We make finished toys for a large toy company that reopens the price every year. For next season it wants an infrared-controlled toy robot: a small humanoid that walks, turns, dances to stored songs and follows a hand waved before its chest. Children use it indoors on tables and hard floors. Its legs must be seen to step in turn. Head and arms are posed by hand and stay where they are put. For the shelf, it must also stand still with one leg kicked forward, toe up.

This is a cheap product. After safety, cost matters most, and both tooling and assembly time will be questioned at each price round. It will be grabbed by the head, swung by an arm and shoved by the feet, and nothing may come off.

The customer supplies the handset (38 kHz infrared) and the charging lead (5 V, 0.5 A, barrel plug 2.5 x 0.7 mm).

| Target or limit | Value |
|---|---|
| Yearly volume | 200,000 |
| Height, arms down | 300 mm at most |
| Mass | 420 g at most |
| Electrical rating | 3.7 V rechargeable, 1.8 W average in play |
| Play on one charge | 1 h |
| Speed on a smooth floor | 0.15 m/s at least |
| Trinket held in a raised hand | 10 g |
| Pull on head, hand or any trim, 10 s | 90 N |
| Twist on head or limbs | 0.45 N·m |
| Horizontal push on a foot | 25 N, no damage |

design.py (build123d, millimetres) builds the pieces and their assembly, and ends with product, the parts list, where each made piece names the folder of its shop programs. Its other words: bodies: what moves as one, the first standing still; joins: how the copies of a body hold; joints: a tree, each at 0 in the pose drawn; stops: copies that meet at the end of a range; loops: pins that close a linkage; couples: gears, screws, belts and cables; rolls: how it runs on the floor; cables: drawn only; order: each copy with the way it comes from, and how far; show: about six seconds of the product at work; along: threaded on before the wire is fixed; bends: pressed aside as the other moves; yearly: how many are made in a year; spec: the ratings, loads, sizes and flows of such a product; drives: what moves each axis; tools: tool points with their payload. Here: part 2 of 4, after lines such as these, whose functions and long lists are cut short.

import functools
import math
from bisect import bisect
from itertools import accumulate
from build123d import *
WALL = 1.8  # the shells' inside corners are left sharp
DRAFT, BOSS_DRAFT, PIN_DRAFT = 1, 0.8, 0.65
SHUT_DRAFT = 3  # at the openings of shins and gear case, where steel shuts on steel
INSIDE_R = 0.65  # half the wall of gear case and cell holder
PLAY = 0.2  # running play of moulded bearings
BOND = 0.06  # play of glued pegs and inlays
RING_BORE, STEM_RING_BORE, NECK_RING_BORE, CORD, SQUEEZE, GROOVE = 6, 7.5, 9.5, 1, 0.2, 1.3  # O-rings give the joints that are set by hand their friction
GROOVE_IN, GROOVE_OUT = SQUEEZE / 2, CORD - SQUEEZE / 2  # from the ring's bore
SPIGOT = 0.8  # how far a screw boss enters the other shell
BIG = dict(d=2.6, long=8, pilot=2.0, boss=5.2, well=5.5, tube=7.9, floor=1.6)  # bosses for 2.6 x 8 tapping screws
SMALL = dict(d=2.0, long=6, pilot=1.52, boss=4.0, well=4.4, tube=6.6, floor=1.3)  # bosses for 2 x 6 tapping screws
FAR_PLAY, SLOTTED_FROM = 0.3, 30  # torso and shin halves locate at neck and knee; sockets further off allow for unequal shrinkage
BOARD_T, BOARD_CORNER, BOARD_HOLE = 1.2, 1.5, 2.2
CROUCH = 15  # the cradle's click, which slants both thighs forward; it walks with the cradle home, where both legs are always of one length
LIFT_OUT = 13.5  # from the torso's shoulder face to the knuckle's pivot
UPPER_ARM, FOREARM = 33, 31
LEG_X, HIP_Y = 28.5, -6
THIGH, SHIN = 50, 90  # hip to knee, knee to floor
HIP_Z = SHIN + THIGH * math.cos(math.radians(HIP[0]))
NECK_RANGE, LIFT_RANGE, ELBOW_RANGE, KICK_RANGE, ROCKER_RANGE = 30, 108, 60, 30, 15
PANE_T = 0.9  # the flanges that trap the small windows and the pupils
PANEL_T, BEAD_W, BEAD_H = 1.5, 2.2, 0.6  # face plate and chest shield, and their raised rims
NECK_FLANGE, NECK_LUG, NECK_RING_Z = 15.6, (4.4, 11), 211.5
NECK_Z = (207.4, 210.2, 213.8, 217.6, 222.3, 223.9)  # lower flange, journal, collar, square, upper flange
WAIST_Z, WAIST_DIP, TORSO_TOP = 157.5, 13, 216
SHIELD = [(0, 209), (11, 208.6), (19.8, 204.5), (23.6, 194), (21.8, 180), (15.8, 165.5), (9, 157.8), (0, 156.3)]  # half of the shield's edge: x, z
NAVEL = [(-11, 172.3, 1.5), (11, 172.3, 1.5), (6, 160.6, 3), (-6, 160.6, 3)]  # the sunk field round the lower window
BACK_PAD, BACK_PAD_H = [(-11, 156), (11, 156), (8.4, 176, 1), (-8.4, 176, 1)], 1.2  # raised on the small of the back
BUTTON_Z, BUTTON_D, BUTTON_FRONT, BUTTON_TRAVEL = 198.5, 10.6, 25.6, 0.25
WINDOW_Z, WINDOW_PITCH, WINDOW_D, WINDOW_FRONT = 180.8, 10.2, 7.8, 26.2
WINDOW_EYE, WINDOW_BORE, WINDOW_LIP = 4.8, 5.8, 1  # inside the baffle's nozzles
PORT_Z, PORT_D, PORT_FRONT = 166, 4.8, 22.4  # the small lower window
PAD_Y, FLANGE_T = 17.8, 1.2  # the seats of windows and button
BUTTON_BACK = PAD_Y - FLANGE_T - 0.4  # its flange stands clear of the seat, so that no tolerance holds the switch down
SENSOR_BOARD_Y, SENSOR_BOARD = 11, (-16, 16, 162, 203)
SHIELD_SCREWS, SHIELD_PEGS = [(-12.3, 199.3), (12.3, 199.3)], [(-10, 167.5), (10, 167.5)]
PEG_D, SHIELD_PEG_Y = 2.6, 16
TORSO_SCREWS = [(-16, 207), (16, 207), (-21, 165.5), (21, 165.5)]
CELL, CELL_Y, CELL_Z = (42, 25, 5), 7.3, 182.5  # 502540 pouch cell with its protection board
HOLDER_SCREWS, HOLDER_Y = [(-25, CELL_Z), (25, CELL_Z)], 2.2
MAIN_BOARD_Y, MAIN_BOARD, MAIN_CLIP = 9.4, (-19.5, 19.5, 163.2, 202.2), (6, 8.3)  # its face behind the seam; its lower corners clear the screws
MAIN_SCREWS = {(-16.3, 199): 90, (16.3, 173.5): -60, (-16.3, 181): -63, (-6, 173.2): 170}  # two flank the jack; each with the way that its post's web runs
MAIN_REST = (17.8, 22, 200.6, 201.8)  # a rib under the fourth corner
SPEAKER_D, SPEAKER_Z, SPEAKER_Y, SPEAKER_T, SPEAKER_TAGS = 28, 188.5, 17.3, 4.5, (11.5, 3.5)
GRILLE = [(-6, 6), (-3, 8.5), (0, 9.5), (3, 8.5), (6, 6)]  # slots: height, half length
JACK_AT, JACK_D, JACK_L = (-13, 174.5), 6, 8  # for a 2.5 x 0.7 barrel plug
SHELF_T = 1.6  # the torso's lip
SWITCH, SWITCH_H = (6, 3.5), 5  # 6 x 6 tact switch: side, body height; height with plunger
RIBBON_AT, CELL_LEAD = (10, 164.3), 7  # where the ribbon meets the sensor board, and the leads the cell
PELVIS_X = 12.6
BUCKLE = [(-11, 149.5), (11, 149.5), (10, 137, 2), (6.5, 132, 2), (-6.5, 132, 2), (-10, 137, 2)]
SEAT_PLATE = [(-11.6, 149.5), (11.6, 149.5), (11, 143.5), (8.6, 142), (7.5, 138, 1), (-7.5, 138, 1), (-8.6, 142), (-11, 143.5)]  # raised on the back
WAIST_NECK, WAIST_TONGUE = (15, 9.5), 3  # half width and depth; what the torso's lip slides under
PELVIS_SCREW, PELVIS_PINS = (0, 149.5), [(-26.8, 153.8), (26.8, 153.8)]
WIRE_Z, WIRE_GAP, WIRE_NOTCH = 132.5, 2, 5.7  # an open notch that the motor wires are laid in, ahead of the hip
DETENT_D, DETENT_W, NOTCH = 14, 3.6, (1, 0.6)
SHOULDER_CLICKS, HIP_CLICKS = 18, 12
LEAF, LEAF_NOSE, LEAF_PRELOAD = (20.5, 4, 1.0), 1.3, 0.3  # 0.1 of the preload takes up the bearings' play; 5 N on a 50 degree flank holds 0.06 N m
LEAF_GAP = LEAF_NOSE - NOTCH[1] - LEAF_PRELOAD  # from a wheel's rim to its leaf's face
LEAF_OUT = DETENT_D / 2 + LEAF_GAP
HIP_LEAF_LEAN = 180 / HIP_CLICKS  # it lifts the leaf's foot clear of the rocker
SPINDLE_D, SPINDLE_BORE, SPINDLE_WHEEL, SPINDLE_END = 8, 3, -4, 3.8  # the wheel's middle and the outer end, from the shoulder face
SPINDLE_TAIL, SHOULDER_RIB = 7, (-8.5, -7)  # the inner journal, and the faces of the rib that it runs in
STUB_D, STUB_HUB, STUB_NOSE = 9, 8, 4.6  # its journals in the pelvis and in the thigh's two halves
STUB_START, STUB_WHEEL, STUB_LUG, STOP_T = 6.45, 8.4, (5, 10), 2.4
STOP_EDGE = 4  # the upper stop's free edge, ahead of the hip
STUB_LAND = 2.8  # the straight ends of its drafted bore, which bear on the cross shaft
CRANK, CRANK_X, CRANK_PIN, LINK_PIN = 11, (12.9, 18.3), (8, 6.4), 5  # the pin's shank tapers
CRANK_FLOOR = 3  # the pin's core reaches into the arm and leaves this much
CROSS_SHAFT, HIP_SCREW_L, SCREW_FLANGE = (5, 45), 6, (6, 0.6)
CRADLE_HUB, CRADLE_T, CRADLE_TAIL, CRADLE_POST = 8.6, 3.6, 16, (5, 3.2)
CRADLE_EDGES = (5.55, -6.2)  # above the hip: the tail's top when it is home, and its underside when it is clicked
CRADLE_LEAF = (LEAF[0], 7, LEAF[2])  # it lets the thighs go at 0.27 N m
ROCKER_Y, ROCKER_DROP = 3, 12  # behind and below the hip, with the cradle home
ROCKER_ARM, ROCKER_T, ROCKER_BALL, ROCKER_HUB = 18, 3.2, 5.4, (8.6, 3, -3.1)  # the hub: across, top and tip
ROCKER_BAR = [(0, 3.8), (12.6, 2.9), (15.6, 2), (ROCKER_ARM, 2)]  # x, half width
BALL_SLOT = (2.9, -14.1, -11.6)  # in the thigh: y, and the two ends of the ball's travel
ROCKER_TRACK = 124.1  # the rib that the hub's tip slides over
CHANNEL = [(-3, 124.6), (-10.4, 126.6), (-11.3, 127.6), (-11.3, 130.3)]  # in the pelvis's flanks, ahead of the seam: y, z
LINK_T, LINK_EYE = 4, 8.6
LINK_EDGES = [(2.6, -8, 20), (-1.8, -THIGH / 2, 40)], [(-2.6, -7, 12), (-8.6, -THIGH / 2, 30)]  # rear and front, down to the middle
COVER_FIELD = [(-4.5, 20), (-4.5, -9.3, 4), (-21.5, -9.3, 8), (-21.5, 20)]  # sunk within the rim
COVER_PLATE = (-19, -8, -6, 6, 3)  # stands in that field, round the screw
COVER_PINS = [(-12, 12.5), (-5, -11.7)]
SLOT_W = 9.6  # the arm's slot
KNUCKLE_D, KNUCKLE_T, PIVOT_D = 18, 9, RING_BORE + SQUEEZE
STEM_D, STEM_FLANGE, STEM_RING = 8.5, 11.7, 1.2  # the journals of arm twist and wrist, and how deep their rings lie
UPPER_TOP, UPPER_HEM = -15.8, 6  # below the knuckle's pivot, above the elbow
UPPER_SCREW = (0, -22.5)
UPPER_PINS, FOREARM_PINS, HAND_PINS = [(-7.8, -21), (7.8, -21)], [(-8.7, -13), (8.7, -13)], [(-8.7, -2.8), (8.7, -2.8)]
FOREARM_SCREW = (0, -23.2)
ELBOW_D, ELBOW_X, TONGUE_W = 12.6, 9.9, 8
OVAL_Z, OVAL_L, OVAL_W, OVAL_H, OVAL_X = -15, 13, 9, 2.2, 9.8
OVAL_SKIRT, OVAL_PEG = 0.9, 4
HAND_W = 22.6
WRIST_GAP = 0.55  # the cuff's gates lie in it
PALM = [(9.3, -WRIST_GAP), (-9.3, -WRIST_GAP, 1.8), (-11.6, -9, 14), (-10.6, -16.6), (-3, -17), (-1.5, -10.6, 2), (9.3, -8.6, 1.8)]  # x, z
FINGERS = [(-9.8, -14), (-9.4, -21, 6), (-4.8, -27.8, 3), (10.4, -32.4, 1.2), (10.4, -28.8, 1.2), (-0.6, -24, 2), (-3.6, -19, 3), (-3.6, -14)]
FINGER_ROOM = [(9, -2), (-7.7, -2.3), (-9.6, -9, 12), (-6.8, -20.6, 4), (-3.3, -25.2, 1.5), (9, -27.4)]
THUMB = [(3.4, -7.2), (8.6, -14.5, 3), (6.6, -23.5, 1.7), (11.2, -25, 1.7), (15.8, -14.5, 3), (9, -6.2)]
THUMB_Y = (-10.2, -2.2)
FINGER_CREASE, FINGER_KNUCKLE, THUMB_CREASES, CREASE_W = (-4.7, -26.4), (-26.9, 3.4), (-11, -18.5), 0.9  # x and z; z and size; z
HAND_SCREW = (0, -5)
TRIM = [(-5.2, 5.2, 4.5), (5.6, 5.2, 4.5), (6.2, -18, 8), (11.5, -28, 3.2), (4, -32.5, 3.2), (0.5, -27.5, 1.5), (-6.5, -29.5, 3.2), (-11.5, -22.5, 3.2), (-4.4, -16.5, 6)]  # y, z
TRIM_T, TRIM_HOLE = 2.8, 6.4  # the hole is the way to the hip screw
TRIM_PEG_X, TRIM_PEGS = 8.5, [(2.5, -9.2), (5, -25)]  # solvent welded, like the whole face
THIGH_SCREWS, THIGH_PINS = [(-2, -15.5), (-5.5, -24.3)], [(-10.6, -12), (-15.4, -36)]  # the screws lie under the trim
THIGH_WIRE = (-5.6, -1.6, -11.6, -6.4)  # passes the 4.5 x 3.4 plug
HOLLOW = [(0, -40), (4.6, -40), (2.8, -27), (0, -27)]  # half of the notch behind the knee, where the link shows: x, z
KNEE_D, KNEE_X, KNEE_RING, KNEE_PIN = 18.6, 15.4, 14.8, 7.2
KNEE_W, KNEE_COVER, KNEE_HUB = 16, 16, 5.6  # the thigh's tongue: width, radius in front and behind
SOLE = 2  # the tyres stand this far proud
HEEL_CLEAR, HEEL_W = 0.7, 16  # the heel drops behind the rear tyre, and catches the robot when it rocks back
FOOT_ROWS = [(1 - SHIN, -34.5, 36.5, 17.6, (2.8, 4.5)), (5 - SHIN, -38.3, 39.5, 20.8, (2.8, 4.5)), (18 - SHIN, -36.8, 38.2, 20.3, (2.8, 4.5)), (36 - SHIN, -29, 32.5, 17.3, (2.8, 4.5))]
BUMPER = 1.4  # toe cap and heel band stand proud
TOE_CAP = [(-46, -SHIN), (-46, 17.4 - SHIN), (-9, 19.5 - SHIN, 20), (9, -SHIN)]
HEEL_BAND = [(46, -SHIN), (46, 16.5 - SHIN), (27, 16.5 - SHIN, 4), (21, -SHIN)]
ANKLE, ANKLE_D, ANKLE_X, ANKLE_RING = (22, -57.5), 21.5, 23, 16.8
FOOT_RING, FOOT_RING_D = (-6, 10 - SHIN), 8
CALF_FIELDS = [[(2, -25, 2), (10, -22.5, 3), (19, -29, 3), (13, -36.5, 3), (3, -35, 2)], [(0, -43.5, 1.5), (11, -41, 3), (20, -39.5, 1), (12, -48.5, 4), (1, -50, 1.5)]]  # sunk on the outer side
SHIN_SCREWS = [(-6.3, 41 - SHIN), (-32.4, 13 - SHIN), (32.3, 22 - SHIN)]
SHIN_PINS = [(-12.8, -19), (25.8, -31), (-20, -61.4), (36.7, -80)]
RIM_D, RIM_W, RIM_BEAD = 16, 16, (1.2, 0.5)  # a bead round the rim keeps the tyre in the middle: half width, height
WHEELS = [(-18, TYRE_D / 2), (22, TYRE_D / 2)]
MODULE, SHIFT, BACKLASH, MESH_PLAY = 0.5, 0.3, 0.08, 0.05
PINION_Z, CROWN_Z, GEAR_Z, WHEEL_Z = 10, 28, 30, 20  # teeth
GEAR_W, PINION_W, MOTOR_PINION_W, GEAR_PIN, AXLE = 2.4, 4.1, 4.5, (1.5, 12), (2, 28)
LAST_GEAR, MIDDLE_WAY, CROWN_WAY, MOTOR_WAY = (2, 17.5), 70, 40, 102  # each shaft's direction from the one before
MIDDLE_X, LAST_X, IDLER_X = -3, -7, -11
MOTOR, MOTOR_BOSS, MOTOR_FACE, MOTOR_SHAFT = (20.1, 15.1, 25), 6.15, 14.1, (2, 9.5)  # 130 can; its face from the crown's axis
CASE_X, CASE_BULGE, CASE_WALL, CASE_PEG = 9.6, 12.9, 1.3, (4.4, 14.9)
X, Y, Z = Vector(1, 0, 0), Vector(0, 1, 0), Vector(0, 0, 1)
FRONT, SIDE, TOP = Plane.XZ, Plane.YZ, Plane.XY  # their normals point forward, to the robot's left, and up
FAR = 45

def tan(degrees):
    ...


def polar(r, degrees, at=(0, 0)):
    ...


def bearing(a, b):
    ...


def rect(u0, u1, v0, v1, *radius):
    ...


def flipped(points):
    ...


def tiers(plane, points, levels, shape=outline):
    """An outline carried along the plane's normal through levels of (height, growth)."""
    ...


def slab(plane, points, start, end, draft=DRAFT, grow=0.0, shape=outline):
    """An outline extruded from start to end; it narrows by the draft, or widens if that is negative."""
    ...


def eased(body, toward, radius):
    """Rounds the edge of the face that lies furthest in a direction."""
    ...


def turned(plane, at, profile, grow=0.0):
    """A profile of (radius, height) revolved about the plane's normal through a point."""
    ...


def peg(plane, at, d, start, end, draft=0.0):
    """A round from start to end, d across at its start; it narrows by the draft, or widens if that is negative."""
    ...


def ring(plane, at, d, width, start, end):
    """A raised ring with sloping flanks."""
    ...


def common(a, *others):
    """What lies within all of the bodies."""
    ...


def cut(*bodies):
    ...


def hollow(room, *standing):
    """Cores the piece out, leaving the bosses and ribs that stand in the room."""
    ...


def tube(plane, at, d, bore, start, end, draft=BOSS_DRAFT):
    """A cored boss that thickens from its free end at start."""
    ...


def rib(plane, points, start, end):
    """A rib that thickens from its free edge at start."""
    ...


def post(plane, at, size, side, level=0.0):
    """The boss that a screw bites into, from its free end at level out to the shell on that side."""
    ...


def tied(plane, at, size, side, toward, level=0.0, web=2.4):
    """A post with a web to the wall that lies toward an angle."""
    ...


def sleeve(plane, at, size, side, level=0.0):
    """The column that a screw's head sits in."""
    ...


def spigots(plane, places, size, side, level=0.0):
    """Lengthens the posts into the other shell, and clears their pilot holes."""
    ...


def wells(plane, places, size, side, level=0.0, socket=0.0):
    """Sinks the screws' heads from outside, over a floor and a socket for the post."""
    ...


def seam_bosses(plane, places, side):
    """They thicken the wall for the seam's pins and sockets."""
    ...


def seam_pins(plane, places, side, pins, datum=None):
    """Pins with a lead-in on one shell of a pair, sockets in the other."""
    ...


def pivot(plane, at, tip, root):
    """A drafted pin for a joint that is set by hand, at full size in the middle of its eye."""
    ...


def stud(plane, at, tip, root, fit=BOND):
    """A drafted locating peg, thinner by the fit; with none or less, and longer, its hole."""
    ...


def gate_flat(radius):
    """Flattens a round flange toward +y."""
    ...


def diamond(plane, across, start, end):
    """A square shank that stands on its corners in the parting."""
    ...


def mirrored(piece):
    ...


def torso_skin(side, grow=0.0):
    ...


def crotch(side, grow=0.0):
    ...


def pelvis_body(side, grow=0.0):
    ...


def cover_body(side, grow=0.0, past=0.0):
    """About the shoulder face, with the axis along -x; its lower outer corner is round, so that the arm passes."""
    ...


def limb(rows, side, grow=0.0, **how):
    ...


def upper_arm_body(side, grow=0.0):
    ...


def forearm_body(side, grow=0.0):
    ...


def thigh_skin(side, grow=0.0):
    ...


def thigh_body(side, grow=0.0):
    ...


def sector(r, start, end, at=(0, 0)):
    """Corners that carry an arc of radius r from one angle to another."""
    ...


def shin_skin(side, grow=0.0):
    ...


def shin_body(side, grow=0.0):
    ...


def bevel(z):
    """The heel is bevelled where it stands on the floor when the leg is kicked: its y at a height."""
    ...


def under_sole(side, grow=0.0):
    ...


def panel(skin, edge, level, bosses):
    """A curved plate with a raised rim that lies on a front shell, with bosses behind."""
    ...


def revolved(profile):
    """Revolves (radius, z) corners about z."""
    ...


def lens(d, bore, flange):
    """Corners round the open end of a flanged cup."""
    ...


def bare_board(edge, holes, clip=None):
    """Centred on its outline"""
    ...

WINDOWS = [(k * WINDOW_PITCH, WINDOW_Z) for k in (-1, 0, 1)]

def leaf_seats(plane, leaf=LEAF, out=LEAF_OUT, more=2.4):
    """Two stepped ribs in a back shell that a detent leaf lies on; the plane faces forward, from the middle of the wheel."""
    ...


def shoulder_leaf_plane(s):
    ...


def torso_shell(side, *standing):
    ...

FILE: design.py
def make_torso_back():
    stop = polar(NECK_LUG[0] / 2, -NECK_RANGE)[0] + polar(NECK_LUG[1], NECK_RANGE)[1]
    r, seat, board = SPEAKER_D / 2, -SPEAKER_Y, -MAIN_BOARD_Y - BOARD_T
    speaker_seat = turned(FRONT, (0, SPEAKER_Z), [(r - 1.3, seat), (r + 0.1, seat), (r + 0.15, seat + 2.5), (r + 1.3, seat + 2.5), (r + 1.5, -25), (r - 1.5, -25)])
    with BuildPart() as torso:
        add(common(torso_skin(-1, BACK_PAD_H), slab(FRONT, BACK_PAD, -16, -23, 8, 0.4)))
        torso_shell(-1, *[sleeve(FRONT, at, BIG, -1) for at in TORSO_SCREWS], *[tied(FRONT, at, SMALL, -1, toward, board, 1.1) for at, toward in MAIN_SCREWS.items()], rib(FRONT, rect(*MAIN_REST), board, -25),
                    *[rib(FRONT, rect(s * (stop + 0.08), s * (stop + 2.2), NECK_Z[0] - 0.4, 216), -4.8, -25) for s in (-1, 1)],
                    *leaf_seats(shoulder_leaf_plane(-1)), *leaf_seats(shoulder_leaf_plane(1)), speaker_seat, peg(FRONT, JACK_AT, JACK_D + 2.8, 2.5 - SPEAKER_Y, -FAR, -DRAFT))
        wells(FRONT, TORSO_SCREWS[:2], BIG, -1)
        wells(FRONT, TORSO_SCREWS[2:], BIG, -1, socket=BIG["boss"] + FAR_PLAY)
        cut(peg(FRONT, JACK_AT, JACK_D + 0.2, board, -25, -DRAFT))
        cut(*[slab(FRONT, rect(-w, w, SPEAKER_Z + z - 0.6, SPEAKER_Z + z + 0.6, 0.5), -18, -24, -2) for z, w in GRILLE])
    return torso.part


def make_chest_shield():
    holes = [*[(at, WINDOW_D) for at in WINDOWS], ((0, PORT_Z), PORT_D), ((0, BUTTON_Z), BUTTON_D + 0.4)]
    with BuildPart() as shield:
        panel(torso_skin, SHIELD, 19.5, [*[post(FRONT, at, SMALL, 1, SENSOR_BOARD_Y + SMALL["floor"]) for at in SHIELD_SCREWS], *[stud(FRONT, at, SHIELD_PEG_Y, 30, 2 * BOND) for at in SHIELD_PEGS]])
        cut(slab(FRONT, NAVEL, 17, 27, -3, -0.3).cut(torso_skin(1, PANEL_T - 0.4)))
        cut(*[peg(FRONT, at, d + 0.1, 19, 29, -2) for at, d in holes])
    return shield.part


def make_sensor_window():
    """It drops into its nozzle from behind, up to its flange, and stays within the black lip."""
    r, flange = (WINDOW_EYE - BOND) / 2, (WINDOW_BORE - BOND) / 2
    with BuildPart() as pane:
        revolved([(0, -PANE_T), (flange, -PANE_T), (flange, 0), (r, 0), (r, WINDOW_LIP - 0.45), (r / 2, WINDOW_LIP - 0.05, 4), (0, WINDOW_LIP)])
    return pane.part


def make_lower_window():
    high, r = PORT_FRONT - PAD_Y + FLANGE_T, PORT_D / 2
    with BuildPart() as cup:
        revolved([(0, high - 1.3), (r - 1.3, high - 1.6), *lens(PORT_D, PORT_D - 2.4, PORT_D + 2), (r - 0.06, high - 0.6, 0.5), (r / 2, high - 0.05, r), (0, high)])
        gate_flat(r + 1)
    return cup.part


def make_button():
    high, tip, r = BUTTON_FRONT - BUTTON_BACK, SENSOR_BOARD_Y + SWITCH_H - BUTTON_BACK, BUTTON_D / 2
    with BuildPart() as button:
        revolved([(0, tip), (1.2, tip), (1.35, high - 1.7), (r - 1.45, high - 1.7), *lens(BUTTON_D, BUTTON_D - 2.6, BUTTON_D + 2.4), (r - 0.05, high, 0.8), (0, high)])
        with BuildSketch(Plane.XY.offset(high)):  # the power symbol
            Circle(3.2)
            Circle(2.3, mode=Mode.SUBTRACT)
            Rectangle(2.8, 4, align=(Align.CENTER, Align.MIN), mode=Mode.SUBTRACT)
            Rectangle(0.9, 3.6, align=(Align.CENTER, Align.MIN))
        extrude(amount=0.25)
    return button.part


def make_baffle():
    """Four black cells; three run on as nozzles out to the shield's face, so that no light passes from an emitter to the receiver."""
    w, front, stem = WINDOW_PITCH + 6.3, PAD_Y - 0.04, PORT_D / 2 + 2.4
    edge = [(-w, WINDOW_Z + 6.3, 2), (w, WINDOW_Z + 6.3, 2), (w, WINDOW_Z - 6.3, 2), (stem, WINDOW_Z - 6.3), (stem, PORT_Z - stem + 0.2, 2), (-stem, PORT_Z - stem + 0.2, 2), (-stem, WINDOW_Z - 6.3), (-w, WINDOW_Z - 6.3, 2)]
    seat, r, lip = PAD_Y - FLANGE_T, WINDOW_D / 2, WINDOW_FRONT - WINDOW_LIP
    nozzle = [(0, front - 1), (r + 0.07, front - 1), (r - 0.04, WINDOW_FRONT - 0.4), (r - 0.45, WINDOW_FRONT), (0, WINDOW_FRONT)]
    bore = [(0, front - 2), (WINDOW_BORE / 2 + 0.11, front - 2), (WINDOW_BORE / 2, lip), (WINDOW_EYE / 2, lip), (WINDOW_EYE / 2, WINDOW_FRONT + 1), (0, WINDOW_FRONT + 1)]
    with BuildPart() as baffle:
        add([slab(FRONT, edge, SENSOR_BOARD_Y, front), *[turned(FRONT, at, nozzle) for at in WINDOWS]])
        cut(*[slab(FRONT, rect(x - 4.5, x + 4.5, z - 4.9, z + 4.9, 0.8), SENSOR_BOARD_Y - 1, front - 1.3) for x, z in WINDOWS])
        cut(slab(FRONT, rect(1.3 - stem, stem - 1.3, PORT_Z - stem + 1.5, WINDOW_Z - 6.2, 0.8), SENSOR_BOARD_Y - 1, seat - 1.1))
        cut(*[turned(FRONT, at, bore) for at in WINDOWS], peg(FRONT, (0, PORT_Z), PORT_D + 2.16, seat, front + 1), peg(FRONT, (0, PORT_Z), PORT_D - 1.4, 13, front))
    return baffle.part


def make_sensor_board():
    return bare_board(SENSOR_BOARD, SHIELD_SCREWS)


def make_main_board():
    return bare_board(MAIN_BOARD, MAIN_SCREWS, MAIN_CLIP)


def make_cell_holder():
    w, h, back = CELL[0] / 2 + 0.5, CELL[1] / 2 + 0.2, CELL_Y - CELL[2]
    pocket = rect(-w, w, CELL_Z - h, CELL_Z + h, 0.8)
    with BuildPart() as holder:
        add(eased(tiers(FRONT, pocket, [(HOLDER_Y - SMALL["floor"], 1.28), (HOLDER_Y, 1.3), (CELL_Y, 1.2)]), Y, 1.2))
        add(slab(FRONT, rect(HOLDER_SCREWS[0][0] - 3.2, HOLDER_SCREWS[1][0] + 3.2, CELL_Z - 3.4, CELL_Z + 3.4, 3), HOLDER_Y - SMALL["floor"], HOLDER_Y, 0))
        cut(eased(slab(FRONT, pocket, back, CELL_Y + 1, -DRAFT), Y, INSIDE_R))
        cut(slab(FRONT, rect(CELL_LEAD - 3.2, CELL_LEAD + 3.2, CELL_Z + h - 1, CELL_Z + h + 3), back, CELL_Y + 1, -3))  # for the leads
        cut(*[peg(FRONT, at, SMALL["d"] + 0.3, 0, 3) for at in HOLDER_SCREWS])
    return holder.part


def notch(r, start, end):
    """The cut for one click, on +x."""
    wide, deep = NOTCH
    return slab(TOP, [(r - deep, 0), (r + deep, -wide), (r + deep, wide)], start, end, 0)


def detent_wheel(middle, clicks, first=0.0):
    """A notched wheel about z; the first notch lies at an angle from +x."""
    add(peg(TOP, (0, 0), DETENT_D, middle - DETENT_W / 2, middle + DETENT_W / 2))
    cut(*[notch(DETENT_D / 2, middle - DETENT_W, middle + DETENT_W).rotate(Axis.Z, first + 360 * k / clicks) for k in range(clicks)])


def leaf_spring(sizes, across):
    """A strip along y with a nose in its middle, drawn on a plane across the nose's ridge."""
    long, wide, thick = sizes
    base = LEAF_NOSE * NOTCH[0] / 2 / NOTCH[1]
    with BuildPart() as leaf:
        Box(wide, long, thick, align=(Align.CENTER, Align.CENTER, Align.MAX))
        with BuildSketch(across) as nose:
            Polygon((-base, 0), (base, 0), (0, LEAF_NOSE), align=None)
            fillet(nose.vertices().sort_by(Axis.Y)[-1], 0.2)
        extrude(amount=DETENT_W / 2 - 0.2, both=True)
    return leaf.part


def make_detent_leaf():
    return leaf_spring(LEAF, Plane.YZ)


def make_cradle_leaf():
    return leaf_spring(CRADLE_LEAF, Plane.XZ)


def make_shoulder_spindle():
    r, wall = SPINDLE_D / 2, 0.5 + WALL
    with BuildPart() as spindle:
        detent_wheel(SPINDLE_WHEEL, SHOULDER_CLICKS)
        face = SPINDLE_WHEEL + DETENT_W / 2
        revolved([(0, face - 1), (DETENT_D / 2 - 0.7, face - 1), (DETENT_D / 2 - 0.7, face), (r, face + 0.3), (r, 0.2), (0, 0.4)])
        add(diamond(TOP, SPINDLE_D - 0.2, 0, wall + 0.5))
        revolved([(0, wall - 0.1), (r + 1.6, wall + 0.15), (r + 1.6, SPINDLE_END), (0, SPINDLE_END)])
        tail, end, collar = SPINDLE_TAIL / 2, SHOULDER_RIB[0] - 0.1, SHOULDER_RIB[1] + 0.15
        revolved([(0, end), (tail - 0.3, end), (tail, end + 0.3), (tail, collar), (tail + 1.2, collar), (tail + 1.2, SPINDLE_WHEEL), (0, SPINDLE_WHEEL)])
        cut(peg(TOP, (0, 0), SPINDLE_BORE + 0.2, SPINDLE_WHEEL - DETENT_W, wall + 2, BOSS_DRAFT), peg(TOP, (0, 0), SPINDLE_TAIL - 2.2, end, face - 0.5, BOSS_DRAFT))
    return spindle.part


# ======================================================================== Pelvis


HIP_AT = (HIP_Y, HIP_Z)
CRADLE_LEAF_PLANE, CRADLE_LEAF_OUT = Plane((0, *HIP_AT), Z, -Y), CRADLE_TAIL + LEAF_GAP


def hip_leaf_plane(s):
    return Plane((s * STUB_WHEEL, *HIP_AT), X * s, (0, *polar(-1, HIP_LEAF_LEAN)))


def hip_leaf_seats(s, end=-30):
    """Two stepped ribs for a leaf that leans; their pockets open straight forward."""
    long, wide, thick = LEAF
    low, high = [polar(end * (long / 2 + 0.1), HIP_LEAF_LEAN + 90, polar(LEAF_OUT + thick, HIP_LEAF_LEAN, HIP_AT)) for end in (-1, 1)]
    pocket = slab(SIDE, [low, high, (high[0] - 4, high[1] + 0.1), polar(-4, HIP_LEAF_LEAN, low)], s * (STUB_WHEEL - wide / 2 - 0.08), s * (STUB_WHEEL + wide / 2 + 0.08), 0)
    return [rib(FRONT, rect(s * (STUB_WHEEL - wide / 2 - 1.1), s * PELVIS_X, z - 1.4, z + 1.3), 1.6 - y, end).cut(pocket) for y, z in (low, high) if 1.6 - y > end]


def channel():
    """The rocker's way through the flanks; its rear end stops the stride."""
    (along, half_width), (_, floor), (_, top) = ROCKER_BAR[1], CHANNEL[0], CHANNEL[-1]
    end = HIP_Y + ROCKER_Y + polar(along, ROCKER_RANGE)[1] + polar(half_width, ROCKER_RANGE)[0] + 0.02
    corners = [(end, floor + 0.1), (0, floor - 0.05), *CHANNEL, (0, top + 0.15), (end, top)]
    return [slab(SIDE, corners, s * 7, s * 14, 0) for s in (-1, 1)]


def pelvis_shell(side, *standing):
    tongue = WAIST_Z + 0.2 + SHELF_T
    add([pelvis_body(side), slab(FRONT, rect(1 - WAIST_NECK[0], WAIST_NECK[0] - 1, tongue, tongue + SHELF_T - 0.2), side * (WAIST_NECK[1] - 1), side * (WAIST_NECK[1] + WAIST_TONGUE))])
    hollow(pelvis_body(side, -WALL), *seam_bosses(FRONT, PELVIS_PINS, side), *standing)
    seam_pins(FRONT, PELVIS_PINS, side, side > 0)
    cut(*channel())


def hip_bore():
    return peg(SIDE, HIP_AT, STUB_D + PLAY, -14, 14)


def make_pelvis_front():
    wide, long = STUB_LUG
    low, high, clear = HIP_Z - wide / 2 - 0.05, HIP_Z + polar(long, KICK_RANGE)[1] + polar(wide / 2, KICK_RANGE)[0] + 0.05, DETENT_D / 2 + 0.4
    inner, web = STUB_WHEEL - 2, STUB_WHEEL - 0.2
    lower = ((14, (low - STOP_T, low), clear), (web, (125, low - 1), clear))  # it stands on a web
    upper = ((14, (high, high + STOP_T), STOP_EDGE), (web, (high + 1, WAIST_Z), STOP_EDGE))  # a web braces it against the belt's lid
    stops = [rib(FRONT, rect(s * inner, s * out, *span), edge - HIP_Y, 25) for s in (-1, 1) for out, span, edge in lower + upper]
    with BuildPart() as pelvis:
        add(common(crotch(1, 0.9), slab(FRONT, BUCKLE, 16, 23, 6)))
        pelvis_shell(1, post(FRONT, PELVIS_SCREW, BIG, 1), rib(FRONT, rect(-1.6, 1.6, 120, ROCKER_TRACK - 0.1), 0, 14), *stops)
        spigots(FRONT, [PELVIS_SCREW], BIG, 1)
        cut(hip_bore(), *[slab(FRONT, rect(s * 9, s * 14, CHANNEL[-1][1] - 1, HIP_Z + (STUB_D + PLAY) / 2 + 0.15), -1, -HIP_Y, 1.2) for s in (-1, 1)])  # the way in for a stub, which a tongue of the back closes
        cut(*[slab(FRONT, rect(s * 9, s * 14, WIRE_Z - WIRE_GAP / 2, WIRE_Z + WIRE_GAP / 2), -HIP_Y - 1, WIRE_NOTCH - HIP_Y) for s in (-1, 1)])
    return pelvis.part


def make_pelvis_back():
    cradle_stop = rib(FRONT, rect(-0.8, 0.8, 120, HIP_Z + CRADLE_EDGES[1] - 0.12), -3.5, -25)
    flank, top = (PELVIS_X - WALL, PELVIS_X), HIP_Z + STUB_D / 2 + 0.1
    with BuildPart() as pelvis:
        add(common(crotch(-1, 0.6), slab(FRONT, SEAT_PLATE, -14, -21, 6)))
        pelvis_shell(-1, sleeve(FRONT, PELVIS_SCREW, BIG, -1), cradle_stop, *hip_leaf_seats(-1), *hip_leaf_seats(1), *leaf_seats(CRADLE_LEAF_PLANE, CRADLE_LEAF, CRADLE_LEAF_OUT, 1.1))
        add([*hip_leaf_seats(-1, 0), *hip_leaf_seats(1, 0)])  # the upper seats reach past the seam
        wells(FRONT, [PELVIS_SCREW], BIG, -1)
        for span, tip in (((CHANNEL[-1][1] + 0.15, HIP_Z), -HIP_Y - 0.05), ((HIP_Z - 1, top), -HIP_Y - 2.6)):
            add([slab(FRONT, rect(s * flank[0], s * flank[1], *span), 0, tip).cut(hip_bore()) for s in (-1, 1)])
    return pelvis.part


STUB_END = LEG_X + BIG["floor"] + PLAY


def make_hip_stub():
    """Along z, which points outward from the robot's middle; the crank points to +x."""
    r, hub, face, (crank_in, crank_out), link_x = STUB_D / 2, STUB_HUB / 2, STUB_WHEEL + DETENT_W / 2, CRANK_X, LEG_X - LINK_T / 2 - 0.15
    (root, neck), pin, bore, floor = (d / 2 for d in CRANK_PIN), LINK_PIN / 2, CROSS_SHAFT[0] / 2 + 0.03, CROSS_SHAFT[1] / 2 + 0.1
    mouth = bore + (floor - STUB_START - 2 * STUB_LAND) * tan(PIN_DRAFT)
    with BuildPart() as stub:
        detent_wheel(STUB_WHEEL, HIP_CLICKS, HIP_LEAF_LEAN)
        add(slab(TOP, rect(-STUB_LUG[1], -r - 1, -STUB_LUG[0] / 2, STUB_LUG[0] / 2), face - DETENT_W, face, 0))
        revolved([(0, STUB_START), (r + 0.3, STUB_START), (r + 0.3, face - 1), (DETENT_D / 2 - 0.7, face - 1), (DETENT_D / 2 - 0.7, face), (r, face + 0.35), (r, crank_in + 1), (hub, crank_in + 1),
                  (hub, crank_out), (hub - 0.13, LEG_X - 0.6), (hub - 0.5, LEG_X - 0.1), (STUB_NOSE / 2, LEG_X - 0.1), (STUB_NOSE / 2 - 0.03, STUB_END), (0, STUB_END)])
        arm = [(-5.6, -5.6, 5), (CRANK + root + 0.4, -root - 0.4, root), (CRANK + root + 0.4, root + 0.4, root), (-5.6, 5.6, 5)]
        add(common(slab(TOP, arm, crank_in - 1, crank_out, 0), slab(SIDE, [(0, crank_in), (6, crank_in + 0.15), (6, 20), (-6, 20), (-6, crank_in + 0.15)], -6, 16, 0)))
        add(turned(TOP, (CRANK, 0), [(0, crank_out - 1), (root + 0.1, crank_out - 1), (neck, link_x), (pin + 0.02, link_x), (pin - 0.03, link_x + LINK_T + 0.2), (pin - 0.5, link_x + LINK_T + 0.7), (0, link_x + LINK_T + 0.7)]))
        cut(peg(TOP, (CRANK, 0), 2.4, LEG_X + 5, crank_in + CRANK_FLOOR, PIN_DRAFT), peg(TOP, (0, 0), BIG["pilot"] + 0.08, STUB_END + 1, floor + 1, PIN_DRAFT))
        cut(turned(TOP, (0, 0), [(0, STUB_START), (mouth + 0.4, STUB_START), (mouth, STUB_START + 0.4), (mouth, STUB_START + STUB_LAND), (bore, floor - STUB_LAND), (bore, floor), (0, floor)]))
    return stub.part


def make_cradle():
    """It hangs on the cross shaft between the stubs and carries the rocker. Its tail clicks on a leaf, which also lets the thighs give when they are forced forward."""
    (top, under), (post_d, post_l), foot, w = CRADLE_EDGES, CRADLE_POST, ROCKER_HUB[1] - ROCKER_DROP + 0.1, STUB_START - 0.15
    clicked = lambda y: polar(math.hypot(y, under), math.degrees(math.atan2(under, y)) + CROUCH)
    web = [(-3, 0), (0, 3.5), (10, top), (18, top), clicked(18), clicked(7.5), (ROCKER_Y + 2.9, foot + 1), (ROCKER_Y - 2.9, foot + 1)]
    bore = (CROSS_SHAFT[0] - 0.06) / 2
    with BuildPart() as cradle:
        add(common(slab(SIDE, web, -CRADLE_T / 2, CRADLE_T / 2, 0), peg(SIDE, (0, 0), 2 * CRADLE_TAIL, -w, w)))
        cut(*[SIDE * notch(CRADLE_TAIL, -w, w).rotate(Axis.Z, turn) for turn in (0, CROUCH)])
        add(turned(SIDE, (0, 0), [(0, -w), (CRADLE_HUB / 2 - 0.1, -w), (CRADLE_HUB / 2, 0), (CRADLE_HUB / 2 - 0.1, w), (0, w)]))
        add(turned(TOP, (0, ROCKER_Y), [(0, foot - post_l), (post_d / 2 - 0.4, foot - post_l), (post_d / 2, foot - post_l + 0.4), (post_d / 2, foot), (3.6, foot), (3.6, foot + 1.2), (0, foot + 1.4)]))
        cut(turned(SIDE, (0, 0), [(0, -w), (bore + 0.4, -w), (bore, 0.4 - w), (bore, w - 0.4), (bore + 0.4, w), (0, w)]))
    return cradle.part


def make_rocker():
    (hub, top, tip), bore, t = ROCKER_HUB, (CRADLE_POST[0] + PLAY) / 2, ROCKER_T / 2
    flank = flipped(ROCKER_BAR[:0:-1]) + ROCKER_BAR
    with BuildPart() as rocker:
        add(tiers(TOP, [*[(x, -w) for x, w in flank], *flank[::-1]], [(-t, -0.6), (0.6 - t, 0), (t - 0.6, 0), (t, -0.6)]))
        revolved([(0, tip), (1, tip), (hub / 2 - 0.6, 0.3 - t), (hub / 2, 0), (hub / 2 - 0.1, top), (0, top)])
        with Locations((-ROCKER_ARM, 0), (ROCKER_ARM, 0)):
            Sphere(ROCKER_BALL / 2)
        cut(turned(TOP, (0, 0), [(0, top), (bore + 0.3, top), (bore, top - 0.3), (bore, top - CRADLE_POST[1] - 0.1), (0, top - CRADLE_POST[1] - 0.1)]))
    return rocker.part


# ======================================================================== Arms

KNUCKLE_AT = (-LIFT_OUT, 0)

def cover_shell(side, pad):
    add(cover_body(side))
    cut(slab(FRONT, COVER_FIELD, -side, 17 * side, -2).cut(cover_body(side, -0.5, 2), *[slab(FRONT, rect(*COVER_PLATE), -10, -18, 5)] * (side < 0)))
    hollow(cover_body(side, -WALL, 1), pad, *seam_bosses(FRONT, COVER_PINS, side))
    seam_pins(FRONT, COVER_PINS, side, side > 0)
    spare = math.degrees(math.asin((SLOT_W - STEM_D - 0.15) / 2 / 13.5))  # the slot's round ends stop the knuckle's stem
    ends = [-90 - spare, -90 - LIFT_RANGE + spare]
    way = [polar(r, a, KNUCKLE_AT) for r, a in ((9, ends[0]), (30, ends[0]), (30, ends[1]), (9, ends[1]))]
    cut(slab(FRONT, way, -side, side * SLOT_W / 2, 0))
    cut(*[peg(Plane(FRONT.from_local_coords(KNUCKLE_AT), Y, FRONT.from_local_coords(polar(1, a))), (0, 0), SLOT_W - 0.05, 7, 20) for a in ends])
    cut(diamond(Plane(X, Y, -X), SPINDLE_D - 0.1, 0, 4))


@functools.cache
def make_right_cover_front():
    face = KNUCKLE_T / 2 + 0.1
    with BuildPart() as cover:
        cover_shell(1, peg(FRONT, KNUCKLE_AT, PIVOT_D + 2.4, face, FAR, -BOSS_DRAFT))
        add(pivot(FRONT, KNUCKLE_AT, -face - SPIGOT, face + 1))
        cut(peg(FRONT, KNUCKLE_AT, BIG["pilot"] + 0.1, -7, 12, PIN_DRAFT))
    return cover.part


@functools.cache
def make_right_cover_back():
    face = -KNUCKLE_T / 2 - 0.1
    with BuildPart() as cover:
        cover_shell(-1, peg(FRONT, KNUCKLE_AT, PIVOT_D + 2.4, face, -FAR, -BOSS_DRAFT))
        wells(FRONT, [KNUCKLE_AT], BIG, -1, face, PIVOT_D)
    return cover.part


def make_left_cover_front():
    return mirrored(make_right_cover_front())


def make_left_cover_back():
    return mirrored(make_right_cover_back())


def stem(face, way, grow=0.0):
    """Corners of a journal with its ring groove and flange, which enter a shell at the face; grown, of their seat."""
    r, groove, flange = STEM_D / 2 + grow, STEM_RING_BORE / 2 + (GROOVE_OUT if grow else GROOVE_IN), STEM_FLANGE / 2 + grow
    near, far = STEM_RING - GROOVE / 2, STEM_RING + GROOVE / 2
    corners = [(r, near - 0.05), (groove, near), (groove, far), (flange, far + 0.2 - grow), (flange, 3.15 + grow), (1, 3.45 + grow), (0, 3.45 + grow)]
    return [(radius, face + way * depth) for radius, depth in corners]


def stem_seat(face, way):
    cut(turned(TOP, (0, 0), [(0, face - way), ((STEM_D + PLAY) / 2, face - way), *stem(face, way, PLAY / 2)]))


def ring_seat(plane, at, floor, mouth, wider=0.0):
    cut(peg(plane, at, RING_BORE + 2 * GROOVE_OUT + wider, floor, mouth, -DRAFT))


def make_knuckle():
    r, t, bore = KNUCKLE_D / 2, KNUCKLE_T / 2, (PIVOT_D + PLAY) / 2
    side = [(bore + (t - 0.3) * tan(PIN_DRAFT), t - 0.3), (bore + 0.3, t), (bore + 1.7, t), (bore + 1.8, 0.9), (r - 2.4, 0.9), (r - 2.3, t), (r - 0.4, t, 1.6)]
    with BuildPart() as knuckle:
        add(turned(FRONT, (0, 0), [(bore, 0), *side, (r, 0), *[(p[0], -p[1], *p[2:]) for p in side[::-1]]]))
        revolved([(0, 2 - r), (STEM_D / 2, 2 - r), *stem(UPPER_TOP, -1)])
        for s in (-1, 1):
            ring_seat(FRONT, (0, 0), s * (t + 0.1 - GROOVE), s * (t + 1), s * KNUCKLE_T * tan(PIN_DRAFT) - 0.03)  # each seat follows the pivot's draft
        cut(*[slab(FRONT, rect(-1.2, 1.2, UPPER_TOP + 0.3, -r - 0.6, 1), 0.6 * s, 6 * s, -2) for s in (-1, 1)])  # cored
    return knuckle.part


def upper_arm_shell(side, column):
    r = ELBOW_D / 2 - 0.3
    add(upper_arm_body(side))
    hollow(upper_arm_body(side, -1.6), rib(SIDE, rect(-12, 12, UPPER_TOP - 4.6, 0), -2 * side, 12 * side), column, *seam_bosses(SIDE, UPPER_PINS, side))
    seam_pins(SIDE, UPPER_PINS, side, side < 0)
    add(slab(SIDE, [(-r, UPPER_HEM - UPPER_ARM + 1.2), (-r, -UPPER_ARM - r, r - 0.05), (r, -UPPER_ARM - r, r - 0.05), (r, UPPER_HEM - UPPER_ARM + 1.2)], 0, side * TONGUE_W / 2))
    cut(peg(SIDE, (0, -UPPER_ARM), PIVOT_D + PLAY, 0, side * 5, -PIN_DRAFT))
    ring_seat(SIDE, (0, -UPPER_ARM), side * GROOVE / 2, -side)
    stem_seat(UPPER_TOP, -1)


def make_upper_arm_inner():
    with BuildPart() as arm:
        upper_arm_shell(1, sleeve(SIDE, UPPER_SCREW, SMALL, 1))
        wells(SIDE, [UPPER_SCREW], SMALL, 1)
    return arm.part


def make_upper_arm_outer():
    with BuildPart() as arm:
        upper_arm_shell(-1, tube(SIDE, UPPER_SCREW, SMALL["tube"] - 1, SMALL["pilot"], 0, -FAR))
        spigots(SIDE, [UPPER_SCREW], SMALL, -1)
    return arm.part


CHEEK_X = TONGUE_W / 2 + 0.1


def forearm_shell(side, *standing):
    r = ELBOW_D / 2
    add(forearm_body(side))
    hollow(forearm_body(side, -WALL), peg(SIDE, (0, 0), ELBOW_D + 0.1, side * (CHEEK_X + 0.05), side * FAR, -DRAFT), *seam_bosses(SIDE, FOREARM_PINS, side), *standing)
    seam_pins(SIDE, FOREARM_PINS, side, side < 0)
    add(turned(SIDE, (0, 0), [(0, side * CHEEK_X), (r, side * CHEEK_X), (r - 0.1, side * (ELBOW_X - 0.6)), (r - 0.7, side * ELBOW_X), (0, side * ELBOW_X)]))
    cut(slab(SIDE, [(r, 9), (r, -r, r - 0.05), (-r, -r, r - 0.05), (-r, 9)], -side, side * CHEEK_X, grow=0.1))
    cut(turned(SIDE, (0, 0), [(0, side * (ELBOW_X - 1.2)), (r - 2.4, side * (ELBOW_X - 1.2)), (r - 1.6, side * (ELBOW_X + 0.1)), (r - 1.6, side * 12), (0, side * 12)]))
    stem_seat(-FOREARM, 1)


@functools.cache
def make_right_forearm_inner():
    with BuildPart() as arm:
        forearm_shell(1, sleeve(SIDE, FOREARM_SCREW, SMALL, 1))
        wells(SIDE, [FOREARM_SCREW], SMALL, 1)
        wells(SIDE, [(0, 0)], SMALL, 1, CHEEK_X, PIVOT_D)
    return arm.part


def ellipse(sizes, grow):
    return Wire([Edge.make_ellipse(sizes[0] / 2 + grow, sizes[1] / 2 + grow)])


@functools.cache
def make_right_forearm_outer():
    with BuildPart() as arm:
        forearm_shell(-1, post(SIDE, FOREARM_SCREW, SMALL, -1), peg(SIDE, (0, OVAL_Z), PEG_D + 2.6, -5.5, -FAR, -DRAFT))
        spigots(SIDE, [FOREARM_SCREW], SMALL, -1)
        add(pivot(SIDE, (0, 0), CHEEK_X + SPIGOT, -CHEEK_X - 1))
        cut(peg(SIDE, (0, 0), SMALL["pilot"] + 0.08, 6, 2.6 - ELBOW_X, PIN_DRAFT))
        cut(slab(Plane((-OVAL_X, 0, OVAL_Z), Z, -X), (OVAL_L, OVAL_W), 0, 2, -5, 0.1, ellipse), stud(SIDE, (0, OVAL_Z), OVAL_PEG - OVAL_X, -12, 0))
    return arm.part


def make_left_forearm_inner():
    return mirrored(make_right_forearm_inner())


def make_left_forearm_outer():
    return mirrored(make_right_forearm_outer())


def make_forearm_oval():
    """A dome with its long axis along x."""
    r = (OVAL_W**2 / 4 + OVAL_H**2) / (2 * OVAL_H)
    with BuildPart() as dome:
        with BuildSketch(Plane.XY.offset(OVAL_SKIRT + OVAL_H - r)):
            Ellipse(r * OVAL_L / OVAL_W, r)
            split(bisect_by=Plane.XZ)
        revolve(axis=Axis((0, 0, OVAL_SKIRT + OVAL_H - r), X))
        split(bisect_by=Plane.XY.offset(OVAL_SKIRT))
        extrude(dome.faces().sort_by(Axis.Z)[0], OVAL_SKIRT)
        add(stud(TOP, (0, 0), -OVAL_PEG, 0.5))
    return dome.part


def rounded_across(profile, y0, y1, count, edge):
    """An x, z profile carried from y0 to y1 as count rounded strips."""
    w = (y1 - y0) / count
    levels = [(-y0 - k * w - t, grow) for k in range(count) for t, grow in ((0, -edge), (1.3 * edge, 0), (w - 1.3 * edge, 0))]
    return tiers(FRONT, profile, [*levels, (-y1, -edge)])


def hand_block(side, grow=0.0):
    """The palm's half on that side of the wrist's axis."""
    w = HAND_W / 2
    return common(rounded_across(PALM, -w - 0.3, w + 0.3, 1, 0.9), slab(SIDE, rect(-w, w, -25, -WRIST_GAP), 0, 14 * side))


def wrist_peg(side):
    return common(turned(TOP, (0, 0), [(0, -1.5), (STEM_D / 2, -1.5), *stem(0, 1)]), slab(SIDE, rect(-8, 8, -3, 8), 0, 8 * side, 0))


@functools.cache
def make_right_hand_back():
    w = HAND_W / 2
    with BuildPart() as hand:
        add([hand_block(-1), wrist_peg(-1)])
        add(common(rounded_across(FINGERS, 0.2 - w, w - 0.2, 4, 0.8), slab(SIDE, rect(0.3 - w, w - 0.3, -40, -10), 11, -12, 0.7)))
        (x, z), (level, d) = FINGER_CREASE, FINGER_KNUCKLE
        cut(slab(SIDE, rect(-w, w, z - CREASE_W / 2, z + CREASE_W / 2), x, -12, -3))
        add([turned(FRONT, (0, level), [(0, s * (w - 2)), (d / 2, s * (w - 2)), (d / 2, s * (w - 0.35)), (d / 2 - 0.5, s * w), (0, s * w)]) for s in (-1, 1)])
        room = common(slab(FRONT, FINGER_ROOM, -w, w, 0), slab(SIDE, rect(2.1 - w, w - 2.1, -30, 0), 10, -12))
        hollow(room, tube(SIDE, HAND_SCREW, SMALL["tube"], SMALL["pilot"], 0, -FAR), *seam_bosses(SIDE, HAND_PINS, -1))
        spigots(SIDE, [HAND_SCREW], SMALL, -1)
        seam_pins(SIDE, HAND_PINS, -1, True)
    return hand.part


@functools.cache
def make_right_palm():
    w, (y0, y1) = HAND_W / 2, THUMB_Y
    with BuildPart() as palm:
        add([hand_block(1), wrist_peg(1)])
        web = slab(FRONT, [(0, -8), (0, -10.4), (7.8, -11.6), (8.2, -8)], 0, 12, 0)
        add([common(body, slab(SIDE, rect(y0, y1, -30, 0), 0, 17)) for body in (rounded_across(THUMB, y0 - 0.2, y1 + 0.2, 1, 1.3), web)])
        hollow(slab(SIDE, rect(2 - w, w - 2, -7.3, -2.1, 0.8), -1, 7.5, 2), sleeve(SIDE, HAND_SCREW, SMALL, 1), *seam_bosses(SIDE, HAND_PINS, 1))
        seam_pins(SIDE, HAND_PINS, 1, False)
        cut(*[slab(SIDE, rect(y0 - 1, y1 + 1, z - CREASE_W / 2, z + CREASE_W / 2), 11, 17, -DRAFT).cut(slab(FRONT, THUMB, 0, 12, 0, -0.5)) for z in THUMB_CREASES])
        cut(common(slab(SIDE, rect(y0 + 2.4, y1 - 2.4, -21.5, -12.5, 1), 2, 15, 2), slab(FRONT, [(0, -8), (7.4, -8), (12.6, -14.8, 3), (8.6, -24), (0, -24)], 0, 12, 0)))  # cored
        wells(SIDE, [HAND_SCREW], SMALL, 1)
    return palm.part


def make_left_hand_back():
    return mirrored(make_right_hand_back())


def make_left_palm():
    return mirrored(make_right_palm())


# ======================================================================== Legs

KNEE = (0, -THIGH)
HIP_FACE = LEG_X - CRANK_X[1] - 0.15  # where the thigh bears on the stub's crank
LINK_ROOM = LINK_T / 2 + 0.6


def thigh_shell(side, *standing):
    tongue = [(6.3, 10.6 - THIGH), (-12.5, 10.6 - THIGH), *sector(KNEE_COVER, 155, 228, KNEE), polar(4, 228, KNEE), (2.6, 4 - THIGH)]
    inside = [(16, 16 - THIGH), (-11, 14 - THIGH), *sector(KNEE_COVER - 1.6, 153, 236, KNEE), (16, -12 - THIGH)]  # open behind, for the link, and below, for the wires
    add([thigh_body(side), slab(SIDE, tongue, 0, side * KNEE_W / 2)])
    hollow(thigh_body(side, -WALL).fuse(slab(SIDE, inside, -side, side * (KNEE_W / 2 - 1.6))), *seam_bosses(SIDE, THIGH_PINS, side), *standing)
    seam_pins(SIDE, THIGH_PINS, side, side > 0)
    cut(slab(FRONT, [(side * (x or -1), z) for x, z in HOLLOW], -8, -16, 0))
    add(turned(SIDE, KNEE, [(0, 0), (KNEE_HUB, 0), (KNEE_HUB + 0.12, side * (KNEE_W / 2 - 1.4)), (KNEE_HUB + 0.05, side * KNEE_W / 2), (0, side * KNEE_W / 2)]))
    cut(peg(SIDE, KNEE, KNEE_PIN + PLAY, -side, side * 10, -BOSS_DRAFT))


LINK_WINDOW = [(5.7, -8.4, 3), (20, -8.4), (20, 12), (4.6, 12), (4.9, 4), (6.3, 0), (5.7, -3)]
CRANK_FIELD = [(-6.1, -5, 5.7), (20, -11.3), (20, 12), (-6.1, 12)]  # sunk in the inner side


@functools.cache
def make_right_thigh_inner():
    (y, low, high), r = BALL_SLOT, (ROCKER_BALL + 2 * PLAY) / 2
    slot = rect(y - r, y + r, low - r, high + r, r - 0.05)
    with BuildPart() as thigh:
        thigh_shell(1, peg(SIDE, (0, 0), STUB_HUB + 2.8, 0, FAR, -BOSS_DRAFT), slab(SIDE, CRANK_FIELD, HIP_FACE - 1.6, 20, -DRAFT, 1.5), slab(SIDE, slot, 7.5, 20, -BOSS_DRAFT, 1.5),
                    *[post(SIDE, at, SMALL, 1) for at in THIGH_SCREWS])
        cut(slab(SIDE, CRANK_FIELD, HIP_FACE, 16, -DRAFT))
        spigots(SIDE, THIGH_SCREWS, SMALL, 1)
        cut(turned(SIDE, (0, 0), [(0, -1), (STUB_HUB / 2 - 0.05, -1), (STUB_HUB / 2 + 0.1, HIP_FACE - 0.4), (STUB_HUB / 2 + 0.5, HIP_FACE + 0.05), (0, HIP_FACE + 0.05)]))
        cut(tiers(SIDE, slot, [(7, -0.06), (12.2, 0), (14.2, 1)]))  # its mouth is flared for the ball to find
        cut(slab(SIDE, rect(*THIGH_WIRE, 0.5), HIP_FACE - 2.4, 16, -DRAFT), slab(SIDE, LINK_WINDOW, -1, 16, -DRAFT))
    return thigh.part


@functools.cache
def make_right_thigh_outer():
    floor, well = -BIG["floor"], SCREW_FLANGE[0] / 2 + 0.15
    with BuildPart() as thigh:
        thigh_shell(-1, peg(SIDE, (0, 0), 9.2, 0, -FAR, -BOSS_DRAFT), *[sleeve(SIDE, at, SMALL, -1) for at in THIGH_SCREWS], *[peg(SIDE, at, PEG_D + 2.6, 0.5 - TRIM_PEG_X, -FAR, -DRAFT) for at in TRIM_PEGS])
        wells(SIDE, THIGH_SCREWS, SMALL, -1)
        cut(turned(SIDE, (0, 0), [(0, 1), ((STUB_NOSE + PLAY) / 2, 1), ((STUB_NOSE + PLAY) / 2, floor), (well, floor), (well + 0.2, -18), (0, -18)]))  # for the hip screw
        cut(*[stud(SIDE, at, -TRIM_PEG_X, -18, 0) for at in TRIM_PEGS], slab(SIDE, LINK_WINDOW, 1, -LINK_ROOM, 5))
    return thigh.part


@functools.cache
def make_right_thigh_trim():
    with BuildPart() as trim:
        add(common(thigh_skin(-1, TRIM_T), slab(SIDE, TRIM, -7, -19, 2, 0.2)))
        hollow(thigh_skin(-1, 0.08), *[stud(SIDE, at, -TRIM_PEG_X, -20) for at in TRIM_PEGS])
        cut(peg(SIDE, (0, 0), TRIM_HOLE, -9, -19, -DRAFT))
    return trim.part


def make_left_thigh_inner():
    return mirrored(make_right_thigh_inner())


def make_left_thigh_outer():
    return mirrored(make_right_thigh_outer())


def make_left_thigh_trim():
    return mirrored(make_right_thigh_trim())


def make_leg_link():
    """From its upper eye; it bows forward, clear of the thigh's back."""
    eyes = [(0, 0), (0, -THIGH)]
    rear, front = [[(y, 0), (y, z, r), waist, (y, -THIGH - z, r), (y, -THIGH)] for (y, z, r), waist in LINK_EDGES]
    with BuildPart() as link:
        add(tiers(SIDE, rear + front[::-1], [(-LINK_T / 2 + 0.1, -0.05), (0, 0), (LINK_T / 2 - 0.1, -0.05)]))
        r, bore, t = LINK_EYE / 2, (LINK_PIN + PLAY) / 2, LINK_T / 2
        add([turned(SIDE, at, [(0, -t), (r - 0.1, -t), (r, 0), (r - 0.1, t), (0, t)]) for at in eyes])
        cut(*[turned(SIDE, at, [(0, -t), (bore + 0.3, -t), (bore, 0.4 - t), (bore, t - 0.4), (bore + 0.3, t), (0, t)]) for at in eyes])
    return link.part


KNEE_CHEEK = KNEE_W / 2 + 0.25


def shin_openings(side, grow=0.0):
    """The ways for the thigh's tongue, the link, the tyres and the axles. Each has its size at its far end, and widens toward the seam."""
    low, back, axle_x = SOLE - SHIN, CRANK + LINK_EYE / 2 + 0.5, RIM_W / 2 + 4
    tongue = [(6.6, -12), (6.6, 1), (8.9, 3.3), (8.9, 10), (-KNEE_COVER, 10), *sector(KNEE_COVER + 0.4, 170, 250)]
    link = [(4, -3), (back, -3), (back, 2.6), (20, 2.6), (20, 9), (4, 9)]
    tyres = [[(y - 7.5, low - 1), (y + 7.5, low - 1), (y + 7.5, low + 0.9), (y + 9.3, low + 2.7), (y - 9.3, low + 2.7), (y - 7.5, low + 0.9)] for y, _ in WHEELS]
    axles = [rect(y - 1, y + 1, low - 0.5, low + 2.5) for y, _ in WHEELS]
    ways = [(tongue, KNEE_CHEEK), (link, LINK_T / 2 + 0.15), *[(way, RIM_W / 2 + 0.6) for way in tyres], *[(way, axle_x) for way in axles]]
    return [slab(SIDE, way, side * (end + grow), -side, -SHUT_DRAFT, grow) for way, end in ways]


def shin_shell(side, *standing):
    cheek, r, axles = KNEE_CHEEK, KNEE_D / 2, [(y, h - SHIN) for y, h in WHEELS]
    bumpers = limb(FOOT_ROWS, side, BUMPER)
    add([shin_body(side), *[common(bumpers, slab(SIDE, edge, -side, 30 * side)) for edge in (TOE_CAP, HEEL_BAND)]])
    cut(under_sole(side))
    sockets = [tube(SIDE, at, CASE_PEG[0] + 2.6, CASE_PEG[0] + 0.1, side * (CASE_BULGE + 0.05), side * FAR) for at in axles]
    hubs = [rib(SIDE, rect(CRANK - 5, CRANK + 4, -4, 9, 1), side * (LINK_T / 2 + 0.15), side * 10), peg(SIDE, (0, 0), KNEE_D + 0.1, side * (cheek + 0.05), side * FAR, -DRAFT)]
    hollow(shin_body(side, -WALL).cut(under_sole(side, -WALL)), *hubs, *sockets, *seam_bosses(SIDE, SHIN_PINS, side), *standing)
    seam_pins(SIDE, SHIN_PINS, side, side > 0, (0, 0))
    add(turned(SIDE, (0, 0), [(0, side * cheek), (r, side * cheek), (r - 0.1, side * (KNEE_X - 1)), (r - 1.1, side * KNEE_X), (0, side * KNEE_X)]))
    cut(peg(SIDE, (0, 0), KNEE_D - 2 * WALL, -side, side * (KNEE_X - WALL), BOSS_DRAFT))
    cut(*shin_openings(side))
    add(peg(SIDE, (0, 0), KNEE_PIN, 0, side * (KNEE_X - 1), -BOSS_DRAFT))
    add([ring(SIDE, (0, 0), KNEE_RING, 1.7, side * (KNEE_X - 0.1), side * (KNEE_X + 0.6)), ring(SIDE, ANKLE, ANKLE_RING, 2.2, side * (ANKLE_X - 0.1), side * (ANKLE_X + 0.6))])
    low, heel, ramp = SOLE - SHIN, HEEL_CLEAR - SHIN, WHEELS[1][0] + 8
    add(slab(SIDE, [(ramp, low + 0.3), (ramp + 2.2, heel), (bevel(heel) - 0.1, heel), (bevel(low) - 0.5, low + 0.3)], 0, side * HEEL_W / 2, PIN_DRAFT))


@functools.cache
def make_right_shin_inner():
    """The leg is built up on this half, so it carries the link's pin."""
    r = LINK_PIN / 2
    with BuildPart() as shin:
        shin_shell(1, *[sleeve(SIDE, at, SMALL, 1) for at in SHIN_SCREWS])
        wells(SIDE, [(0, 0)], SMALL, 1)
        wells(SIDE, SHIN_SCREWS, SMALL, 1, socket=SMALL["boss"] + FAR_PLAY)
        add(turned(SIDE, (CRANK, 0), [(0, 3), (r, 3), (r, -2), (r - 0.05, -4), (r - 0.5, -4.5), (0, -4.5)]))
        cut(peg(SIDE, (CRANK, 0), 1.8, -5, 7, PIN_DRAFT))
    return shin.part


@functools.cache
def make_right_shin_outer():
    with BuildPart() as shin:
        shin_shell(-1, *[tied(SIDE, at, SMALL, -1, 180 * (at[0] < 0)) for at in SHIN_SCREWS])
        spigots(SIDE, [*SHIN_SCREWS, (0, 0)], SMALL, -1)
        cut(peg(SIDE, (0, 0), SMALL["pilot"], 0, WALL - KNEE_X, PIN_DRAFT))
        cut(peg(SIDE, (CRANK, 0), LINK_PIN + 0.15, 0, -6.5, BOSS_DRAFT))
        add(ring(SIDE, FOOT_RING, FOOT_RING_D, 1.2, -19.6, -22.7))
        cut(*[slab(SIDE, field, -11, -19, -3).cut(shin_skin(-1, -0.45)) for field in CALF_FIELDS])
    return shin.part


def make_left_shin_inner():
    return mirrored(make_right_shin_inner())


def make_left_shin_outer():
    return mirrored(make_right_shin_outer())



STAGE = MODULE * (PINION_Z + GEAR_Z) / 2 + MESH_PLAY
MIDDLE_GEAR = polar(STAGE, MIDDLE_WAY, LAST_GEAR)
CROWN_GEAR = polar(STAGE, CROWN_WAY, MIDDLE_GEAR)
RATIO = CROWN_Z / PINION_Z * (GEAR_Z / PINION_Z) ** 2 * WHEEL_Z / PINION_Z


def idler_at(wheel):
    """Above the line from the last pinion to a wheel, in mesh with both."""
    span, last = math.dist(LAST_GEAR, wheel), MODULE * (GEAR_Z + WHEEL_Z) / 2 + MESH_PLAY
    lift = math.degrees(math.acos((STAGE**2 + span**2 - last**2) / (2 * STAGE * span)))
    return polar(STAGE, bearing(LAST_GEAR, wheel) + math.copysign(lift, wheel[0] - LAST_GEAR[0]), LAST_GEAR)


IDLERS = [idler_at(wheel) for wheel in WHEELS]
CROWN_TEETH, CROWN_BACK, CROWN_END = (2.2, 3.35), 4.7, MIDDLE_X - 0.4  # tips and roots, from the motor's axis
IDLER_HUB = 3.4
# Each gear's pin: place, where the pin starts, and the two ends of the gear on it.
PINS = [(CROWN_GEAR, -5.4, CROWN_END, CROWN_BACK), (MIDDLE_GEAR, -9.6, MIDDLE_X - PINION_W, MIDDLE_X + GEAR_W), (LAST_GEAR, -13.4, LAST_X - PINION_W, LAST_X + GEAR_W), *[(at, -13.4, IDLER_X, IDLER_X + IDLER_HUB) for at in IDLERS]]


def teeth(count, shift, start, end):
    """Involute teeth at 20 degrees about z, with fully rounded roots; one points to +x."""
    pitch = MODULE * count / 2
    base, tip, root = pitch * math.cos(math.radians(20)), pitch + MODULE * (1 + shift), pitch - MODULE * (1.25 - shift)
    involute = lambda r: math.tan(math.acos(base / r)) - math.acos(base / r)
    width = lambda r: math.degrees((MODULE * (math.pi / 2 + 2 * shift * tan(20)) - BACKLASH) / (2 * pitch) + involute(pitch) - involute(max(r, base)))
    foot, edges = math.hypot(base, max(pitch * math.sin(math.radians(20)) - MODULE * (1 - shift) / math.sin(math.radians(20)), 0)), []
    for k in range(count):
        up, down, following = [[polar(r, 360 * n / count + s * width(r)) for r in (foot, (foot + tip) / 2, tip)[::-s]] for n, s in ((k, -1), (k, 1), (k + 1, -1))]
        edges += [Edge.make_three_point_arc(*up), Edge.make_line(up[2], down[0]), Edge.make_three_point_arc(*down), Edge.make_three_point_arc(down[2], polar(root, 360 * (k + 0.5) / count), following[0])]
    extrude(Plane.XY.offset(start) * Face(Wire(edges)), end - start, Z)


def make_motor_pinion():
    with BuildPart() as pinion:
        teeth(PINION_Z, SHIFT, 0, MOTOR_PINION_W)
        r = (MOTOR_SHAFT[0] - 0.05) / 2  # a light press on the shaft's knurl, or the pinion splits
        cut(turned(TOP, (0, 0), [(0, 0), (r + 0.2, 0), (r, 0.3), (r, 5), (0, 5)]))
    return pinion.part


def pin_hole():
    Hole((GEAR_PIN[0] + 0.12) / 2)
